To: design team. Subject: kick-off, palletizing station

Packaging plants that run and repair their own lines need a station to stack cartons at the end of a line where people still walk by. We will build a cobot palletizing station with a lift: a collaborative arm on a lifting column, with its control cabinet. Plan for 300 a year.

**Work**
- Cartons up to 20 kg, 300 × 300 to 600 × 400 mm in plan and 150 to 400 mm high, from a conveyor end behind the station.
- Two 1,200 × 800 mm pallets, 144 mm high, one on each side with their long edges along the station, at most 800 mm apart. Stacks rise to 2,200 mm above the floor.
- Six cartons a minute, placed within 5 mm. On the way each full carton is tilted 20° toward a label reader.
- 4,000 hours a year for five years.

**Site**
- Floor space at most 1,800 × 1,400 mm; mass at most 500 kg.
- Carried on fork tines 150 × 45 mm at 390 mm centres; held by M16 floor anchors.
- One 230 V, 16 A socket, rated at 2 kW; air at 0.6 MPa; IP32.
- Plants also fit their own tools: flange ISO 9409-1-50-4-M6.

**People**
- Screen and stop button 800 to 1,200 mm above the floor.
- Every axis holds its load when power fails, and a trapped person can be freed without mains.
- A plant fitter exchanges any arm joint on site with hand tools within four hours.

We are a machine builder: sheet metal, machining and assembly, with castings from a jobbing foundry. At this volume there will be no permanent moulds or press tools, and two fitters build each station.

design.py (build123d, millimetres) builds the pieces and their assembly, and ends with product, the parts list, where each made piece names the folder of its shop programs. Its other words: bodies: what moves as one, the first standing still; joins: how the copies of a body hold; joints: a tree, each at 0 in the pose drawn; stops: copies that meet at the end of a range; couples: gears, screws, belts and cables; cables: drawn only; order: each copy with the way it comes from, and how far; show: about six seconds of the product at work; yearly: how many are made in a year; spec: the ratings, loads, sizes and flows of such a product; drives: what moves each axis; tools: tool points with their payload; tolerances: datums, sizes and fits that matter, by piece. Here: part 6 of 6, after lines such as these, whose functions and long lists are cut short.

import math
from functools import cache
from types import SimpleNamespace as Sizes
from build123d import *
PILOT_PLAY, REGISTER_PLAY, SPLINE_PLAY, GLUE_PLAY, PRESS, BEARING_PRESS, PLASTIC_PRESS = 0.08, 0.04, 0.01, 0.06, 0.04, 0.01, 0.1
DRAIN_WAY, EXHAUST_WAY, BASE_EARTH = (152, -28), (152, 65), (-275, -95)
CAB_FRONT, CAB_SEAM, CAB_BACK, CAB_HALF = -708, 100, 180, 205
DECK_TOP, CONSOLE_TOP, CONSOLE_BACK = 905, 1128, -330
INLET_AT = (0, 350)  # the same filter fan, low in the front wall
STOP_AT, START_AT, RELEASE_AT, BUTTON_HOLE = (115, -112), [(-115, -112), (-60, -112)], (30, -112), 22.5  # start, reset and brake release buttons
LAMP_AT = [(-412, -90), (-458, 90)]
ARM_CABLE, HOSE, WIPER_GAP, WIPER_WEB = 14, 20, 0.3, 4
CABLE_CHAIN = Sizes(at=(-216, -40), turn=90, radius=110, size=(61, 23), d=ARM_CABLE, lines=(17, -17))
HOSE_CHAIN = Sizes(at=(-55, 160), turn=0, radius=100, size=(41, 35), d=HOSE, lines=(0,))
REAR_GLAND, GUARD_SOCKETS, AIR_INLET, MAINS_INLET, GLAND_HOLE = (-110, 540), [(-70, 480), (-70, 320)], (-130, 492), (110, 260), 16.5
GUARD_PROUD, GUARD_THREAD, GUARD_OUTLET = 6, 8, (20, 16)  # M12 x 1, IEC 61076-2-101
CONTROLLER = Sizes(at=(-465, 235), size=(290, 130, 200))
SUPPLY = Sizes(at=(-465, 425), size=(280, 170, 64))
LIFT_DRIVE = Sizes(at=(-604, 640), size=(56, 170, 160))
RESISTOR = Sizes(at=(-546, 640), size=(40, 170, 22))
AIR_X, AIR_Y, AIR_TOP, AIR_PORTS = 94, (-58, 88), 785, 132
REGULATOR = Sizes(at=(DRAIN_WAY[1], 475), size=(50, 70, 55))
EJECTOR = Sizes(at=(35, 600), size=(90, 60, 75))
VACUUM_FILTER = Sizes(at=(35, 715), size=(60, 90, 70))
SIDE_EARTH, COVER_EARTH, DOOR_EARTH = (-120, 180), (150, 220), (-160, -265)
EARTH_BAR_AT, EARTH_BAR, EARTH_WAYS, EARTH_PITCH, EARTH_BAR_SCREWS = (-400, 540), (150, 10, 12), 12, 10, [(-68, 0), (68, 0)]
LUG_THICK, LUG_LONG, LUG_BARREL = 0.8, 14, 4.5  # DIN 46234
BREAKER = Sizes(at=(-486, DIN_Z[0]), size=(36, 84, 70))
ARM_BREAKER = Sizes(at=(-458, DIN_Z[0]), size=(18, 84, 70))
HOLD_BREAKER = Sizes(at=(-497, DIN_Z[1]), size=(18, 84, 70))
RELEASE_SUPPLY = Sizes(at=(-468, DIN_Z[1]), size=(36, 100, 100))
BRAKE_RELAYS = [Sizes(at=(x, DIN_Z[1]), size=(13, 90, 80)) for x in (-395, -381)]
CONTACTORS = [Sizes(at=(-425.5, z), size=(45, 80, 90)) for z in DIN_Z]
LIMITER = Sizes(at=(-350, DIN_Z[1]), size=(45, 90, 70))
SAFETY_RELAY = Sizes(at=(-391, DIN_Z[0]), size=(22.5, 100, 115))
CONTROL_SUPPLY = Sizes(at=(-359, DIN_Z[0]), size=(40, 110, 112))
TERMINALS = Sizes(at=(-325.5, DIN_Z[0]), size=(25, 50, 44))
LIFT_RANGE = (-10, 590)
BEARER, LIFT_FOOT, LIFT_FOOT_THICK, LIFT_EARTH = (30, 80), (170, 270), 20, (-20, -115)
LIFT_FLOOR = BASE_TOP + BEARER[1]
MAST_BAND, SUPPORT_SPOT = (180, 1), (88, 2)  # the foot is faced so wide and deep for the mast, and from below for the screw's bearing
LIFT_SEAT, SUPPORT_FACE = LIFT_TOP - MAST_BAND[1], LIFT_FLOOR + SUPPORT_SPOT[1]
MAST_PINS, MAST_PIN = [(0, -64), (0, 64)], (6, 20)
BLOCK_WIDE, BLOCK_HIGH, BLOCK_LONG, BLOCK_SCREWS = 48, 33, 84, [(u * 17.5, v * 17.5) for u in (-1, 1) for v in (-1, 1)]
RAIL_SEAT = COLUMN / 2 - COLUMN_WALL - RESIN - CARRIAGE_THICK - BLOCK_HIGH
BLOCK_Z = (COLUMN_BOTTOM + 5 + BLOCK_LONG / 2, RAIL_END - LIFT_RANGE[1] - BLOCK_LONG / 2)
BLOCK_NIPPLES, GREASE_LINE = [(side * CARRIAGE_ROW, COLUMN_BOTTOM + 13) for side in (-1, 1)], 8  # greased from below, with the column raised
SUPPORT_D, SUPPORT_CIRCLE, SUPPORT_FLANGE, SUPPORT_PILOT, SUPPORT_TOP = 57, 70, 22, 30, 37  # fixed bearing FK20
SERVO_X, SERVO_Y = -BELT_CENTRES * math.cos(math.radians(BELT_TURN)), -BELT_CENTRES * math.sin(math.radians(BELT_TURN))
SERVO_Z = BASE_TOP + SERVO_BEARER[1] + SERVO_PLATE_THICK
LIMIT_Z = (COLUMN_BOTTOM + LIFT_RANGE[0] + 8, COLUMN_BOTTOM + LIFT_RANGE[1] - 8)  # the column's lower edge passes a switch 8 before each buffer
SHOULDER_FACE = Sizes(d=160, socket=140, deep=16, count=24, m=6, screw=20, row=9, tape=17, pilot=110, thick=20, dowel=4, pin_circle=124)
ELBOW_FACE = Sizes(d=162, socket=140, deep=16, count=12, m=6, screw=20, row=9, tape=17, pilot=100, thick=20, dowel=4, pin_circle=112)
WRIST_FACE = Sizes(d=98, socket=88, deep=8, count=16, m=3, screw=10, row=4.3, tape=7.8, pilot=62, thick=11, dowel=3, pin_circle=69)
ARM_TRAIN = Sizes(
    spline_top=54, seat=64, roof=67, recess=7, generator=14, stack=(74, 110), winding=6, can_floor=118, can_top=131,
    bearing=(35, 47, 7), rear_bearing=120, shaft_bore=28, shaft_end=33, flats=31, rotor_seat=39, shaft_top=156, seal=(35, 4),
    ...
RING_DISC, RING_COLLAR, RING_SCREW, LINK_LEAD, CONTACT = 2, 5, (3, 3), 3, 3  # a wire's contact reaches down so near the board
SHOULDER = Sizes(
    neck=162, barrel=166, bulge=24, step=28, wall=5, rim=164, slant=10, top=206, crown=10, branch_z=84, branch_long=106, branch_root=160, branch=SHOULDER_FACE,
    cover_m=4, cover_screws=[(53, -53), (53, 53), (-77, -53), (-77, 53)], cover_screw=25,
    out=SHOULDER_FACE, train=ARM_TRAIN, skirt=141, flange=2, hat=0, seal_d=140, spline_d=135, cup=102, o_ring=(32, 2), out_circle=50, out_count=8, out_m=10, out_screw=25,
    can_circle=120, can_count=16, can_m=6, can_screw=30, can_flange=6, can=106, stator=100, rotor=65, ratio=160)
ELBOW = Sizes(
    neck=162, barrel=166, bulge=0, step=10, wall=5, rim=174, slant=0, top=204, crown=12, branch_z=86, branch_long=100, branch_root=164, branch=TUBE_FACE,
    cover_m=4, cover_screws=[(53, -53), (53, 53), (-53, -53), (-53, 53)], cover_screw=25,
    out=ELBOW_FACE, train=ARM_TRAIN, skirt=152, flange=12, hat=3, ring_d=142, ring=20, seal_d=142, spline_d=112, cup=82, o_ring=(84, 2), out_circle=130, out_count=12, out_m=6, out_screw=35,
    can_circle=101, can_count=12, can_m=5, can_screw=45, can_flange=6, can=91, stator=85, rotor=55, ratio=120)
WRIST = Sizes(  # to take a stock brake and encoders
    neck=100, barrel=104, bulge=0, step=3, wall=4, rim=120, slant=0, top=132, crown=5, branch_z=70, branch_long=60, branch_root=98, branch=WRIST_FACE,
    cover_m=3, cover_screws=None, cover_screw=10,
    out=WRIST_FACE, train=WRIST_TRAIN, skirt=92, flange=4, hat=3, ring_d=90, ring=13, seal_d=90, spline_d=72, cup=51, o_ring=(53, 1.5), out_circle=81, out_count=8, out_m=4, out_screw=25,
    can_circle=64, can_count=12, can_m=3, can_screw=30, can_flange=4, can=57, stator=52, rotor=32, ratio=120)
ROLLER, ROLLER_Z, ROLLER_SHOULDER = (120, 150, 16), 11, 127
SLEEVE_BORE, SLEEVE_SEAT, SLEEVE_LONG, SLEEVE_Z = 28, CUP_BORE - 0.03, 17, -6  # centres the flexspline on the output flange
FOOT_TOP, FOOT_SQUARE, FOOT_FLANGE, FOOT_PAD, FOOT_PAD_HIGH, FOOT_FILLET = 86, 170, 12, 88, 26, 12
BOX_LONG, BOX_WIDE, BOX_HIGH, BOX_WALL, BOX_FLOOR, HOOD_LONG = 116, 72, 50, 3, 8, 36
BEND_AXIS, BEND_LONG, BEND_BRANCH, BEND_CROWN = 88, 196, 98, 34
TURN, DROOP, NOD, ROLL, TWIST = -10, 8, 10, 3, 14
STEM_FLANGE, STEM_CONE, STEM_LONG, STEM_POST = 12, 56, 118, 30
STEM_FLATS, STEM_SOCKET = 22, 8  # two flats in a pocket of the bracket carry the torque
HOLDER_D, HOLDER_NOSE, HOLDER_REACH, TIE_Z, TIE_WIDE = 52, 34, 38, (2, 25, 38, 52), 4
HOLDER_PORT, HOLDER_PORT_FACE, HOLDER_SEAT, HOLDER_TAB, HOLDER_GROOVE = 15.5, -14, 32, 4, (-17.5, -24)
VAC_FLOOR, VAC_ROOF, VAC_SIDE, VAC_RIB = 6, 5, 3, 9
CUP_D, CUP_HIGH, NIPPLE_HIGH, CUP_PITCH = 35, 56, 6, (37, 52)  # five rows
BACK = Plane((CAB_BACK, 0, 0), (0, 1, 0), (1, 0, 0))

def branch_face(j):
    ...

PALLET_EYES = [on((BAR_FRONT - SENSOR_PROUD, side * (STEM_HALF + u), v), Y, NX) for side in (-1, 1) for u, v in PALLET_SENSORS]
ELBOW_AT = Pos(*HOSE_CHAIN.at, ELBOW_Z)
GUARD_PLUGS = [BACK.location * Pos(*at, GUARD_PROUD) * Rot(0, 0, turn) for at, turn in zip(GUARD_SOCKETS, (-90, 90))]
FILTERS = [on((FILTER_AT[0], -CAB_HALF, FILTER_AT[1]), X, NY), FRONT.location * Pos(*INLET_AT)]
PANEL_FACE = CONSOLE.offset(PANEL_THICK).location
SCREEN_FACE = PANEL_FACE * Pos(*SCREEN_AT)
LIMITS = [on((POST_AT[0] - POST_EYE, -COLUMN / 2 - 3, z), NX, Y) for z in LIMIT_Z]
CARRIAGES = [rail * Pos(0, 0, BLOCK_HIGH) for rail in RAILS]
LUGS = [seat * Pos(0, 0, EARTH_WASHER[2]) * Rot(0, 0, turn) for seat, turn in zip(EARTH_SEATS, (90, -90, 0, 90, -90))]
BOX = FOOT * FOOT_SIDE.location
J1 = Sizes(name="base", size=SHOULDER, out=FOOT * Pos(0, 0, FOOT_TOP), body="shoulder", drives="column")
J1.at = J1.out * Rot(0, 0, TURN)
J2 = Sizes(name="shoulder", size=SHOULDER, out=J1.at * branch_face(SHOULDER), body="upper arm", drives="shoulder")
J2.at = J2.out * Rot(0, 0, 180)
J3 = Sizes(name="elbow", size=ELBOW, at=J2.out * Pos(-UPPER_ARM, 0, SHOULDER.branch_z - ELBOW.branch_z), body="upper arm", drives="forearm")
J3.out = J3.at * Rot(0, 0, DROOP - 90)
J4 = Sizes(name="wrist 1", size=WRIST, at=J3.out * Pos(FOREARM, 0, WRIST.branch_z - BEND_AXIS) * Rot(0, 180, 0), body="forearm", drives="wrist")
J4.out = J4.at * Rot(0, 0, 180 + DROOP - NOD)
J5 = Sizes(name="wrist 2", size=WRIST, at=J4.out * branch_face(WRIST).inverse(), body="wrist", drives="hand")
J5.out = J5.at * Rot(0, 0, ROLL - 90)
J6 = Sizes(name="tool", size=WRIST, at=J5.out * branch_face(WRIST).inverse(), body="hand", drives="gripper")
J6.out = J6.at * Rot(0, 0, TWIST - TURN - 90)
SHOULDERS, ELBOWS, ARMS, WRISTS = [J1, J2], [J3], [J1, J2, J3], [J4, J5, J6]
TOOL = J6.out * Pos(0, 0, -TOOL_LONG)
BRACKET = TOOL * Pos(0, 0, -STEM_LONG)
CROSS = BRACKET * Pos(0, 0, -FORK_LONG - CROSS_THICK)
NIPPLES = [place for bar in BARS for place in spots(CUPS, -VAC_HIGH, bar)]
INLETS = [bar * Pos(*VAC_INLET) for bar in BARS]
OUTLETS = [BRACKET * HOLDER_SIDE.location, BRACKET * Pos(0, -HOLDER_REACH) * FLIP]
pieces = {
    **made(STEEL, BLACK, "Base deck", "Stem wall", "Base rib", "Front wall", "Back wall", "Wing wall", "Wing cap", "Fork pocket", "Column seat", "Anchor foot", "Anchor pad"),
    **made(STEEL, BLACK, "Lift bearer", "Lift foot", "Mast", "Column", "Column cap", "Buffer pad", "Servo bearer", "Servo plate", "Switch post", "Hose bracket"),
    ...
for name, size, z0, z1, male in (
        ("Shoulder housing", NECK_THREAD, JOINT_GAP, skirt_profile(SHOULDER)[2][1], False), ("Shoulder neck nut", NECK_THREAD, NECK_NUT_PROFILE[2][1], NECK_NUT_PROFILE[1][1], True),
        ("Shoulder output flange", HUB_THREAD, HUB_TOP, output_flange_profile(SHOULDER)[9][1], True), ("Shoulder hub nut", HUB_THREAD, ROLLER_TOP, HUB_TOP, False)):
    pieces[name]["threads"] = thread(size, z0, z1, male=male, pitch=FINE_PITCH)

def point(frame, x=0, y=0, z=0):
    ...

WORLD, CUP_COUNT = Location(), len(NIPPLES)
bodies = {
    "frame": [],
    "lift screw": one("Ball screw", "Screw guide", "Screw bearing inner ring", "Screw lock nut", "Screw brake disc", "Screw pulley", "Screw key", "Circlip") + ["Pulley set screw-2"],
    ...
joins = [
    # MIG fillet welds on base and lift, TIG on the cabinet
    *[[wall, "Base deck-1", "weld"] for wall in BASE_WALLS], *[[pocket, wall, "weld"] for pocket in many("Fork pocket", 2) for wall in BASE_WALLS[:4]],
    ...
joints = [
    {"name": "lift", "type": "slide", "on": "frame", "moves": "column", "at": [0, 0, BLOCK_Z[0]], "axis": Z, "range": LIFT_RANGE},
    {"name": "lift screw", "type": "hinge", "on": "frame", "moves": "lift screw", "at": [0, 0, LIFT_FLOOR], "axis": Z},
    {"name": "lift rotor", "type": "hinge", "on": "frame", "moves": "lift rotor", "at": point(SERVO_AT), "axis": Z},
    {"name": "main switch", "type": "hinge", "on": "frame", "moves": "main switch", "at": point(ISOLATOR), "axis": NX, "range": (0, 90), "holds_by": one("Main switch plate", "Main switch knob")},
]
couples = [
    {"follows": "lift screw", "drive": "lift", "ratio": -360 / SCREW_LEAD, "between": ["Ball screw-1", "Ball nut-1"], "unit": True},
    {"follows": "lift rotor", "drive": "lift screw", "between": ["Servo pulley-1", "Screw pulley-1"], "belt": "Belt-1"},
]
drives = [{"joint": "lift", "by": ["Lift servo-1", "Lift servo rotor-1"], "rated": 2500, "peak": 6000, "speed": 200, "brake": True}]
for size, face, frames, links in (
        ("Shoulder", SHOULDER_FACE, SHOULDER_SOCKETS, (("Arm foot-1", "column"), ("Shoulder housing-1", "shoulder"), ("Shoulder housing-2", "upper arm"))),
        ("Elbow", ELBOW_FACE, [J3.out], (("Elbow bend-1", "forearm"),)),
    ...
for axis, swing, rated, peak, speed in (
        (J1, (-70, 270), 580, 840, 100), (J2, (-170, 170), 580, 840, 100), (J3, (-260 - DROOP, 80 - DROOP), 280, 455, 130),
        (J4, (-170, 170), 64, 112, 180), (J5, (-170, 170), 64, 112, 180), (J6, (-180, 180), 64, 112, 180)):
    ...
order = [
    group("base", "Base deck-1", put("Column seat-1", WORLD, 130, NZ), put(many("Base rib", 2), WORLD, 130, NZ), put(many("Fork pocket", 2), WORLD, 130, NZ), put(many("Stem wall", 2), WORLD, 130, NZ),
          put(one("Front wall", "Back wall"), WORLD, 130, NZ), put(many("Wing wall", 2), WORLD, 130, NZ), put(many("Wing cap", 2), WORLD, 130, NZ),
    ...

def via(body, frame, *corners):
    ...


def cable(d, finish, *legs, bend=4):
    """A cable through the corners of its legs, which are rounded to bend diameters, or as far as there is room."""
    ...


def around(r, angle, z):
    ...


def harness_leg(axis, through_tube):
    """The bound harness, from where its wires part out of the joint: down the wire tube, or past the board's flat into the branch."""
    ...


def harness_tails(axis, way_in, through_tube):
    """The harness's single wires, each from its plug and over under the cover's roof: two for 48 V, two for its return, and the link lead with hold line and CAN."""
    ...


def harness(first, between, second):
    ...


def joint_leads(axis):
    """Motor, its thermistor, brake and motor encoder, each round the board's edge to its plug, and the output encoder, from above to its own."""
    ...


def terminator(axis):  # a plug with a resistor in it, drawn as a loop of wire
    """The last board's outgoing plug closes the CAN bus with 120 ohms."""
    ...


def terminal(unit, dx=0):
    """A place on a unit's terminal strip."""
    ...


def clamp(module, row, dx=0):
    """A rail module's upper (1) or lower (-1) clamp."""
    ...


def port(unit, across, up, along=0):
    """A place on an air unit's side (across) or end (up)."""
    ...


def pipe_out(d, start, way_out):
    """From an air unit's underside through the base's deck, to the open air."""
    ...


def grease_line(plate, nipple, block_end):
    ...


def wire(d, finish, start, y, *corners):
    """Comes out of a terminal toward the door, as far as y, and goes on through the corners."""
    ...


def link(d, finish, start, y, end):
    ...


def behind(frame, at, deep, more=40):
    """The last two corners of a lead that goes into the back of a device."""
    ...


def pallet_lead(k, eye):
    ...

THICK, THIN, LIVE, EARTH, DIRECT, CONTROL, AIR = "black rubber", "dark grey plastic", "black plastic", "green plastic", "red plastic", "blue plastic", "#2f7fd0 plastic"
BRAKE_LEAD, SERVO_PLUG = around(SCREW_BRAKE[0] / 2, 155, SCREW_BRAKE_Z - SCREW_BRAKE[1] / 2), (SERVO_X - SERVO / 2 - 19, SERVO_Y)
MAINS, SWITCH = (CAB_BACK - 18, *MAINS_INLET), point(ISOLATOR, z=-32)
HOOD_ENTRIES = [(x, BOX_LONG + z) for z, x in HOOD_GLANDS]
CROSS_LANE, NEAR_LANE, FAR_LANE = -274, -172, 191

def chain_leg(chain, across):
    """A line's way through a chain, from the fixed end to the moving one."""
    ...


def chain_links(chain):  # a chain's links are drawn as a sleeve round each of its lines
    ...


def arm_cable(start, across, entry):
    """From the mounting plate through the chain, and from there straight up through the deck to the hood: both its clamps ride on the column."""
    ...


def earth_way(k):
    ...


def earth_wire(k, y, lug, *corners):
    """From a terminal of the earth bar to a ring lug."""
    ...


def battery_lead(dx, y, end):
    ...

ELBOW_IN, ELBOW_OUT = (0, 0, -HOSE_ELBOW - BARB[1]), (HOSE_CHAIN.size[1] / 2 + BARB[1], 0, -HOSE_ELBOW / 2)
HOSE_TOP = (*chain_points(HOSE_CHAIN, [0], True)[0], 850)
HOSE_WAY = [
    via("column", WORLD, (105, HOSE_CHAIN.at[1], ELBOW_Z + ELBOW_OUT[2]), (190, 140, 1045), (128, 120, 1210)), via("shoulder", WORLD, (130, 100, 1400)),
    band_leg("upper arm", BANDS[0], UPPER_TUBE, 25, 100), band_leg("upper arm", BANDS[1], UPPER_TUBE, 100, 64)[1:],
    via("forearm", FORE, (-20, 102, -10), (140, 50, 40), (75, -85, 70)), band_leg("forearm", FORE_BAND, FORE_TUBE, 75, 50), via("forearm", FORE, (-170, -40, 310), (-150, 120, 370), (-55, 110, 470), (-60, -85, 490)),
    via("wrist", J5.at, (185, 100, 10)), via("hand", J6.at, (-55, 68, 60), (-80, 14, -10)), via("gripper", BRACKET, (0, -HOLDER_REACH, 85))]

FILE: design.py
# Mains 230 V 16 A: inlet socket, main switch, breaker; from it the 48 V supply, the 24 V supply and the lift's drive.
#   Earth: inlet to the earth bar on the mounting plate. From it one wire a terminal goes to each supply, the lift drive and the arm's earth terminal,
#   and to a ring lug on a stud of its own on base, lift foot, cabinet, rear cover and door. Toothed washers cut through the coat at each stud.
#   The servo's cable carries it on to the motor, and the first black cable to the arm.
# 48 V 40 A for the motors: arm supply, 40 A breaker, first poles of both contactors, inrush limiter, terminal block with the braking chopper, first black cable (3 x 6 mm2),
#   and from board to board two 12 AWG wires and two 23 A contacts a pole. The controller keeps the sum of the axes' power under 1900 W.
#   A 15 A fuse on the elbow's board guards the wrists' harness, which has two 18 AWG wires and two 8.5 A contacts a pole.
#   Each drive board feeds its motor through two wires a phase (45 A peak at base and shoulder, 32 A at the elbow, 11 A in the wrist), and reads its own and the winding's thermistor
#   and both encoders on its own 3.3 V. Both are absolute, so the rotor's angle is known before the brake opens.
# 48 V 2 A hold line: arm supply, 2 A breaker, second poles of both contactors, second black cable, link lead from board to board with CAN.
#   It alone feeds each board's gate drivers, logic and brake coil (1.4 A in all), and the motors cannot feed back into it.
# 24 V 10 A: control supply to the backup supply, which feeds the controller, and to safety relay, brake relays and both fans:
#   the low one blows in past the supplies, the high one out. The controller feeds and reads the screen, push buttons, lamps, lift limit switches, pallet sensors and ejector valves, and leads the lift's drive and, through the second black cable, the arm's CAN.
#   The carton sensor's lead runs in the hose's sleeve to the ejector's input. The lead for the conveyor's signals is parked beside the air coupling.
# Stop: the button and the upper socket on the rear cover each have a two-channel input of the safety relay; the socket also feeds 24 V to the site's scanner, light curtain or gate switch.
#   The station leaves the works with a lead plugged from that socket to the lower one, the relay's third input: so it runs at 250 mm/s at most, for setting up.
#   The relay's instant contact has the controller ramp all axes down; 0.5 s later it drops both contactors, both brake relays and the lift drive's torque, and it reads their break contacts.
#   All eight brakes fall in, and the vacuum stays.
# Freeing a person: with the contactors dropped or the mains off, the backup supply keeps controller and screen alive, and feeds the release supply.
#   While the release button is held, its 48 V go through the break contacts of both contactors to the hold line; the motors' bus stays cut.
#   The axis chosen on the screen opens its brake and shorts its winding, so that it is moved by hand and can only sink slowly. A switch on each drive board opens that brake without the controller.
# Lift: its drive feeds the servo (4.5 A, 13 A peak) and reads its encoder. The servo's brake, and the brake on the ball screw, which holds 2500 N without the belt,
#   each have a 24 V lead of their own through a make contact of both brake relays. The drive's brake output only switches the relays' coils, behind the safety relay.
# Air 0.6 MPa: coupling, regulator, ejector; drain and exhaust are piped out under the base. Vacuum through the filter and the hose to its holder, and by two tubes to the bars.
cables = [
    cable(8, LIVE, via("frame", WORLD, MAINS, (125, *MAINS[1:]), (125, MAINS[1], 144), (125, FAR_LANE, 144), (SWITCH[0], FAR_LANE, 144), (*SWITCH[:2], 144), (*SWITCH[:2], SWITCH[2] - 30))),
    wire(4, EARTH, earth_way(6), 64, (CROSS_LANE, 64, EARTH_BAR_AT[1]), (CROSS_LANE, 64, 135), (CROSS_LANE, FAR_LANE, 135), (140, FAR_LANE, 135), (140, MAINS[1], 135), (140, *MAINS[1:]), MAINS),
    earth_wire(8, -30, LUGS[0], (BASE_EARTH[0], -30, EARTH_BAR_AT[1]), point(LUGS[0], -30 - BASE_EARTH[1], 0, LUG_BARREL / 2)),
    earth_wire(7, -66, LUGS[1], (CROSS_LANE, -66, EARTH_BAR_AT[1]), (CROSS_LANE, NEAR_LANE, 400), (CROSS_LANE, NEAR_LANE, 233), point(LUGS[1], LIFT_EARTH[1] - NEAR_LANE, 0, LUG_BARREL / 2)),
    earth_wire(4, 76, LUGS[2], (CROSS_LANE, 76, EARTH_BAR_AT[1]), (CROSS_LANE, 76, SIDE_EARTH[1]), (CROSS_LANE, FAR_LANE, SIDE_EARTH[1])),
    earth_wire(5, 70, LUGS[3], (CROSS_LANE, 70, EARTH_BAR_AT[1]), (CROSS_LANE, 70, 154), (CROSS_LANE, FAR_LANE, 154), (172, FAR_LANE, 154), point(LUGS[3], COVER_EARTH[1] - 154, 0, LUG_BARREL / 2)),
    earth_wire(3, 150, LUGS[4], (-425, 150, 200), point(LUGS[4], 150, 0, 50)),
    wire(8, LIVE, clamp(BREAKER, 1), 40, (BREAKER.at[0], 40, 790), (SWITCH[0], 40, 790), (*SWITCH[:2], 790), (*SWITCH[:2], SWITCH[2] + 30)),
    link(6, LIVE, clamp(BREAKER, -1, -10), -40, terminal(SUPPLY, -80)), link(5, LIVE, clamp(BREAKER, -1, 10), 0, clamp(CONTROL_SUPPLY, -1, -10)), link(6, LIVE, clamp(BREAKER, -1), 40, terminal(LIFT_DRIVE, 14)),
    *[link(4, EARTH, earth_way(k), y, end) for k, y, end in ((11, -90, clamp(TERMINALS, -1, 8)), (10, -45, clamp(CONTROL_SUPPLY, -1, -16)), (9, -55, terminal(SUPPLY, 90)), (0, 32, terminal(LIFT_DRIVE, 18)))],
    link(8, DIRECT, terminal(SUPPLY, 20), -30, clamp(ARM_BREAKER, -1)), link(8, DIRECT, clamp(ARM_BREAKER, 1), -35, clamp(CONTACTORS[0], -1)),
    link(8, DIRECT, clamp(CONTACTORS[0], 1), -35, clamp(CONTACTORS[1], -1)), link(8, DIRECT, clamp(CONTACTORS[1], 1), -35, clamp(LIMITER, 1)),
    link(3, DIRECT, terminal(SUPPLY, -10), -20, clamp(HOLD_BREAKER, -1)), link(3, DIRECT, clamp(HOLD_BREAKER, 1), -40, clamp(CONTACTORS[1], 1, 13)),
    link(3, DIRECT, clamp(CONTACTORS[1], -1, 13), -45, clamp(CONTACTORS[0], 1, 13)), link(3, DIRECT, clamp(CONTACTORS[0], -1, 13), -10, clamp(TERMINALS, -1)),
    link(3, DIRECT, clamp(TERMINALS, 1), 100, terminal(CONTROLLER, 99)),
    link(8, DIRECT, clamp(LIMITER, -1), -35, clamp(TERMINALS, 1, -8)), link(5, DIRECT, clamp(TERMINALS, -1, -8), 25, terminal(RESISTOR)),
    battery_lead(30, 70, clamp(CONTROL_SUPPLY, -1, 10)), battery_lead(10, 80, terminal(CONTROLLER, 70)), battery_lead(-10, 60, clamp(RELEASE_SUPPLY, -1)),
    *[wire(3, DIRECT, start, y, (start[0], y, 850), (-560, -RELEASE_AT[0], 850), *behind(PANEL_FACE, (RELEASE_AT[0] + du, RELEASE_AT[1]), 42))
      for start, y, du in ((clamp(RELEASE_SUPPLY, 1), -50, -4), (clamp(CONTACTORS[1], 1, 19), -44, 4))],
    link(3, DIRECT, clamp(CONTACTORS[1], -1, 19), -52, clamp(CONTACTORS[0], 1, 19)), link(3, DIRECT, clamp(CONTACTORS[0], -1, 19), -4, clamp(TERMINALS, -1, 3)),
    link(3, CONTROL, clamp(CONTROL_SUPPLY, 1, 14), -15, clamp(BRAKE_RELAYS[0], -1, 3)), link(3, CONTROL, clamp(BRAKE_RELAYS[0], 1, 3), -50, clamp(BRAKE_RELAYS[1], -1, 3)),
    *[lead for k, relay in enumerate(BRAKE_RELAYS) for lead in (link(3, CONTROL, clamp(SAFETY_RELAY, 1, 3 + 6 * k), -12, clamp(relay, -1, -3)), link(3, CONTROL, clamp(relay, 1, -4), 46 + 4 * k, terminal(LIFT_DRIVE, 8 + 3 * k)))],
    link(4, CONTROL, clamp(CONTROL_SUPPLY, 1, -10), -20, clamp(SAFETY_RELAY, -1, 5)),
    *[link(4, CONTROL, clamp(SAFETY_RELAY, 1, -8 + 4 * k), -20, clamp(contactor, 1, -14)) for k, contactor in enumerate(CONTACTORS)],
    link(4, CONTROL, clamp(SAFETY_RELAY, 1), 60, terminal(LIFT_DRIVE, 4)), link(3, CONTROL, clamp(SAFETY_RELAY, -1), 75, terminal(CONTROLLER, 52)),
    link(5, THIN, terminal(CONTROLLER, -95), 80, terminal(LIFT_DRIVE, -16)),
    wire(5, THIN, terminal(CONTROLLER, 60), 90, (-405, 90, EJECTOR.at[1]), (CROSS_LANE, 90, EJECTOR.at[1]), (CROSS_LANE, NEAR_LANE, EJECTOR.at[1]), (AIR_PORTS, NEAR_LANE, EJECTOR.at[1]), port(EJECTOR, -1, 0)),
    wire(5, THIN, clamp(SAFETY_RELAY, 1, 6), 70, (-420, 70, 830), (-560, -60, 830), *behind(PANEL_FACE, STOP_AT, 42)),
    wire(6, THIN, terminal(CONTROLLER, -85), 100, (-550, 100, 800), *behind(SCREEN_FACE, (0, 0), 36)),
    *[wire(4, THIN, terminal(CONTROLLER, -75 + 8 * k), 115, (-540 + 8 * k, 115, 780), *behind(PANEL_FACE, at, 42)) for k, at in enumerate(START_AT)],
    *[wire(4, THIN, terminal(CONTROLLER, -20 + 8 * k), 110, (-480 + 8 * k, 110, 800), *behind(Pos(0, 0, CONSOLE_TOP), at, 42)) for k, at in enumerate(LAMP_AT)],
    *[wire(3, CONTROL, clamp(CONTROL_SUPPLY, row, 4), 20, (CONTROL_SUPPLY.at[0], 20, z), *behind(fan, (0, 0), 47)) for fan, row, z in zip(FILTERS, (1, -1), (860, INLET_AT[1]))],
    *[wire(d, finish, terminal(LIFT_DRIVE, dx), 130 + 2 * d, (-590, 130 + 2 * d, z), (-290, 130 + 2 * d, z), (-290, SERVO_Y, z), (*SERVO_PLUG, z))
      for d, finish, dx, z in ((8, "orange rubber", -6, SERVO_Z + 122), (6, THIN, -11, SERVO_Z + 106))],
    wire(4, THIN, clamp(BRAKE_RELAYS[1], 1, 4), -5, (-282, -5, 779), (-282, -5, 135), (-150, -5, 135), around(100, 155, BRAKE_LEAD[2]), BRAKE_LEAD),
    wire(4, THIN, clamp(BRAKE_RELAYS[1], 1), -14, (-282, -14, 779), (-282, -14, SERVO_Z + 114), (-282, SERVO_Y, SERVO_Z + 114), (*SERVO_PLUG, SERVO_Z + 114)),
    *[grease_line(plate, nipple, end) for plate in CARRIAGES for nipple, end in zip(BLOCK_NIPPLES, (BLOCK_Z[0] + BLOCK_LONG / 2 - 6, BLOCK_Z[1] - BLOCK_LONG / 2 + 6))],
    *[wire(4, THIN, terminal(CONTROLLER, 80 + 8 * k), 156, (CROSS_LANE, 156, z), (CROSS_LANE, NEAR_LANE, z), *behind(place, (0, 0), 52, 32)) for k, (place, z) in enumerate(zip(LIMITS, LIMIT_Z))],
    *[pallet_lead(k, eye) for k, eye in enumerate(PALLET_EYES)],
    *[wire(6, THIN, clamp(SAFETY_RELAY, -1, -8 + 4 * k), 10 + 8 * k, (CROSS_LANE, 10 + 8 * k, z), (CROSS_LANE, NEAR_LANE, z), (125, NEAR_LANE, z), (125, y, z), (CAB_BACK - 18, y, z)) for k, (y, z) in enumerate(GUARD_SOCKETS)],
    cable(8, THICK, via("frame", GUARD_PLUGS[0], *((GUARD_OUTLET[0] + along, 0, GUARD_OUTLET[1] + out) for along, out in ((0, 0), (15, 0), (55, 8)))),
          via("frame", GUARD_PLUGS[1], *((GUARD_OUTLET[0] + along, 0, GUARD_OUTLET[1]) for along in (15, 0))), bend=12),
    # A cord ties the set-up lead to the air coupling, so that it stays with the station when the guard is plugged in
    cable(3, "white plastic", via("frame", BACK.location, (AIR_INLET[0], AIR_INLET[1] - 11.5, 36), (AIR_INLET[0], 400, 34), (GUARD_SOCKETS[1][0] - 4, 370, GUARD_PROUD + GUARD_OUTLET[1] + 2)), bend=20),
    wire(8, THICK, terminal(CONTROLLER), 85, (-465, 85, 560), (CROSS_LANE, 85, 560), (CROSS_LANE, NEAR_LANE, REAR_GLAND[1]), (80, NEAR_LANE, REAR_GLAND[1]), (135, *REAR_GLAND),
         (CAB_BACK + 46, *REAR_GLAND), (CAB_BACK + 42, AIR_INLET[0] + 4, AIR_INLET[1] + 8)),
    cable(10, AIR, via("frame", WORLD, (CAB_BACK - 16, *AIR_INLET), (AIR_PORTS, *AIR_INLET), port(REGULATOR, -1, 0, AIR_INLET[1] - REGULATOR.at[1]))),
    cable(10, AIR, via("frame", WORLD, port(REGULATOR, 1, 0), (AIR_PORTS, EJECTOR.at[0], REGULATOR.at[1]), port(EJECTOR, 0, -1))),
    pipe_out(6, port(REGULATOR, 0, -1), DRAIN_WAY), pipe_out(14, port(EJECTOR, 0, -1, EXHAUST_WAY[1] - EJECTOR.at[0]), EXHAUST_WAY),
    cable(HOSE, THICK, via("frame", WORLD, port(EJECTOR, 0, 1), port(VACUUM_FILTER, 0, -1))),

    *chain_links(CABLE_CHAIN), *chain_links(HOSE_CHAIN),
    arm_cable([clamp(TERMINALS, 1, 8), (TERMINALS.at[0] + 8, 100, clamp(TERMINALS, 1)[2]), (TERMINALS.at[0] + 8, 120, 790)], CABLE_CHAIN.lines[0], HOOD_ENTRIES[1]),
    arm_cable([terminal(CONTROLLER, 95), (-370, 125, terminal(CONTROLLER)[2]), (-370, 110, 815)], CABLE_CHAIN.lines[1], HOOD_ENTRIES[0]),

    *[cable(d, THIN, via("column", BOX, (u, 0, w), (u, BOX_HIGH / 2, w), (0, BOX_HIGH / 2, 70), (0, BOX_HIGH / 2, 50)), bend=3.05) for d, (u, w) in zip((LINK_LEAD, ARM_TRAIN.harness), HOOD_ENTRIES)],
    cable(ARM_TRAIN.harness, THIN, via("column", BOX, (0, BOX_HIGH / 2, 50), (0, BOX_HIGH / 2, -FOOT_SQUARE / 2)), harness_leg(J1, True)[::-1]), *harness_tails(J1, True, True),
    *[part for ends in ((J1, [], J2), (J2, [], J3), (J3, via("forearm", J3.out, (0, 0, -BEND_AXIS)), J4), (J4, [], J5), (J5, [], J6)) for part in harness(*ends)],
    *[lead for axis in ARMS + WRISTS for lead in joint_leads(axis)], terminator(J6),

    cable(HOSE, THICK, via("frame", WORLD, port(VACUUM_FILTER, 0, 1), (AIR_PORTS, VACUUM_FILTER.at[0], HOSE_TOP[2]), HOSE_TOP), chain_leg(HOSE_CHAIN, 0), via("column", ELBOW_AT, ELBOW_IN), bend=HOSE_CHAIN.radius / HOSE),
    cable(HOSE, THICK, via("column", ELBOW_AT, ELBOW_OUT), *HOSE_WAY, via("gripper", BRACKET, (0, -HOLDER_REACH, HOLDER_SEAT + 22)), bend=6),
    cable(8, "clear", via("gripper", OUTLETS[0], (0, 0, 4), (0, 0, 34)), via("gripper", BRACKET, (-112, -35, 44), (-192, -55, -10)), via("gripper", INLETS[0], (0, 0, 34), (0, 0, 4)), bend=6),
    cable(8, "clear", via("gripper", OUTLETS[1], (0, 0, 4), (0, 0, 57)), via("gripper", BRACKET, (66, -34, -57), (104, -36, 24)), via("gripper", INLETS[1], (6, 0, 100), (0, 0, 4)), bend=6),
    cable(3, THIN, via("frame", WORLD, port(EJECTOR, 1, 0), (AIR_PORTS, 105, EJECTOR.at[1]), (AIR_PORTS, 105, 700), (*HOSE_TOP[:2], 700)), chain_leg(HOSE_CHAIN, 0),
          via("column", ELBOW_AT, (0, 0, -130), (0, -12, -80), (0, -12, -42), (0, -15, -28), (0, -15, -16), (14, -15, -16), (45, -15, -16), (90, 0, ELBOW_OUT[2])), *HOSE_WAY[:-1], via("gripper", BRACKET, (0, -HOLDER_REACH, 82)), bend=2 * HOSE),
    cable(3, THIN, via("gripper", BRACKET, (0, -HOLDER_REACH, 82), *((HOLDER_GROOVE[0] - 1.6, HOLDER_GROOVE[1], z) for z in (78, -15))), via("gripper", CROSS, (-14, -75, 30), (-14, -75, 0))),
]


def housing_tolerances(j):
    """The bearings' seats are bored in one set-up with the circular spline's register and face."""
    t = j.train
    register = [j.spline_d / 2, 0, t.spline_top - t.recess / 2]
    seats = [(t.bearing[1], t.seat - t.bearing[2] / 2)] + [(ROLLER[1], ROLLER_Z + ROLLER[2] / 2)] * (not j.hat)
    return {"general": "ISO 2768-mK", "datums": [[j.cup / 2 - 4, 0, t.spline_top], register],
            "features": [{"at": register, "size": "H6"}, *({"at": [d / 2, 0, z], "size": "JS6", "position": 0.02} for d, z in seats), *socket_fit(j.branch, "H7", branch_face(j))]}


def socket_fit(face, size, frame=WORLD):
    return [{"at": point(frame, (face.socket - REGISTER_PLAY * size.islower()) / 2, 0, -face.deep / 2), "size": size}] if face.socket else []


def link_tolerances(face, size, frame=WORLD, more=()):
    """A socket or a spigot, and what runs true to it."""
    fit = socket_fit(face, size, frame)
    return {"general": "ISO 2768-mK", "datums": [fit[0]["at"]], "features": [*fit, *more]}


HUB_SEATS = [{"at": [(ROLLER[0] + BEARING_PRESS) / 2, 0, ROLLER_Z + ROLLER[2] / 2], "size": "js6", "position": 0.025}, {"at": [SLEEVE_SEAT / 2, 0, SLEEVE_Z / 2], "size": "JS6", "position": 0.025}]


def flats_tolerances(across, seat, z):
    """The two faces that carry the gripper's torque."""
    return {"general": "ISO 2768-mK", "datums": [list(seat)], "features": [{"at": [side * across / 2, 0, z], "place": 0.02} for side in (-1, 1)]}


product = {
    "name": "Cobot palletizing station with lift",
    "yearly": 300,
    "pieces": pieces,
    "bodies": bodies,
    "joins": joins,
    "joints": joints,
    "stops": [{"joint": "lift", "at": LIFT_RANGE[0], "between": ["Buffer pad-1", "Foot buffer-4"]}, {"joint": "lift", "at": LIFT_RANGE[1], "between": ["Guide block-2", "End buffer-1"]}],
    "couples": couples,
    "drives": drives,
    "tools": [{"on": "Tool flange-1", "at": point(TOOL), "payload_kg": 20}],  # the carton, on top of the gripper's own weight
    "tolerances": {**{f"{name} housing": housing_tolerances(j) for name, j in (("Shoulder", SHOULDER), ("Elbow", ELBOW), ("Wrist", WRIST))},
                   "Shoulder output flange": link_tolerances(SHOULDER_FACE, "h7", more=HUB_SEATS), "Upper arm root": link_tolerances(SHOULDER_FACE, "h7"),
                   "Arm foot": link_tolerances(SHOULDER_FACE, "H7", Pos(0, 0, FOOT_TOP)), "Elbow output flange": link_tolerances(ELBOW_FACE, "h7"), "Elbow bend": link_tolerances(ELBOW_FACE, "H7"),
                   "Wrist output flange": link_tolerances(WRIST_FACE, "h7"), "Forearm tip": link_tolerances(WRIST_FACE, "h7"), "Tool flange": link_tolerances(WRIST_FACE, "H7"),
                   "Gripper stem": flats_tolerances(STEM_FLATS - PILOT_PLAY, (0, 0, -STEM_LONG - STEM_SOCKET), -STEM_LONG - STEM_SOCKET / 2),
                   "Gripper bracket": flats_tolerances(STEM_FLATS, (0, 0, -STEM_SOCKET), -STEM_SOCKET / 2),
                   "Mast": {"general": "ISO 2768-mK", "datums": [[RAIL_SEAT, 8, BLOCK_Z[1]]],
                            "features": [{"at": [-RAIL_SEAT, -8, BLOCK_Z[1]], "place": 0.05}, {"at": [RAIL_SEAT - 3, 0, LIFT_SEAT], "place": 0.025},
                                         *({"at": [x + MAST_PIN[0] / 2, y, LIFT_SEAT + MAST_PIN[1] / 4], "size": "H8", "position": 0.04} for x, y in MAST_PINS)]},
                   "Lift foot": {"general": "ISO 2768-mK", "datums": [[RAIL_SEAT, 0, LIFT_SEAT - LIFT_FLOOR], [SUPPORT_D / 2, 0, LIFT_FOOT_THICK / 2]],
                                 "features": [{"at": [SUPPORT_D / 2, 0, LIFT_FOOT_THICK / 2], "size": "H8"}, {"at": [SUPPORT_CIRCLE / 2, 0, SUPPORT_SPOT[1]], "place": 0.02},
                                              *({"at": [x + MAST_PIN[0] / 2, y, LIFT_FOOT_THICK / 2], "size": "H7", "position": 0.03} for x, y in MAST_PINS)]},
                   "together": [["Column", "Carriage"], *([f"{link} tube", f"{link} {end}"] for link in ("Upper arm", "Forearm") for end in ("root", "tip"))]},
    "cables": cables,
    "order": order,
    "show": [
        {"move": {"base": 100, "shoulder": 25, "elbow": 20, "wrist 1": -45 - NOD, "wrist 2": -ROLL, "tool": -10 - TWIST}, "seconds": 1.4},
        {"move": {"shoulder": 48, "elbow": 15, "wrist 1": -63 - NOD}, "seconds": 0.7},
        {"move": {"lift": 250, "shoulder": 20, "elbow": 10, "wrist 1": -30 - NOD, "wrist 2": 25}, "seconds": 1.3},
        {"move": {"lift": 550, "base": 190, "shoulder": 30, "elbow": -15, "wrist 1": -15 - NOD, "wrist 2": -ROLL, "tool": 80 - TWIST}, "seconds": 1.6},
        {"move": {"lift": 430}, "seconds": 0.7},
        {"move": {"lift": 0, "base": 0, "shoulder": 0, "elbow": 0, "wrist 1": 0, "wrist 2": 0, "tool": 0}, "seconds": 2.3},
    ],
    "spec": {"grams": 420000, "volts": 230, "watts": 2000, "ip": 32, "mates": [["Tool flange-1", "PCD 50"]],
             "flows": [{"of": "air", "in": point(NIPPLES[0], z=-NIPPLE_HIGH - 6), "out": point(NIPPLES[0], z=VAC_FLOOR + 4), "bore": 1},  # through a cup's restrictor, and on from the bar
                       {"of": "air", "in": point(NIPPLES[0], z=VAC_FLOOR + 4), "out": point(INLETS[0], z=2), "bore": 3}]},
}
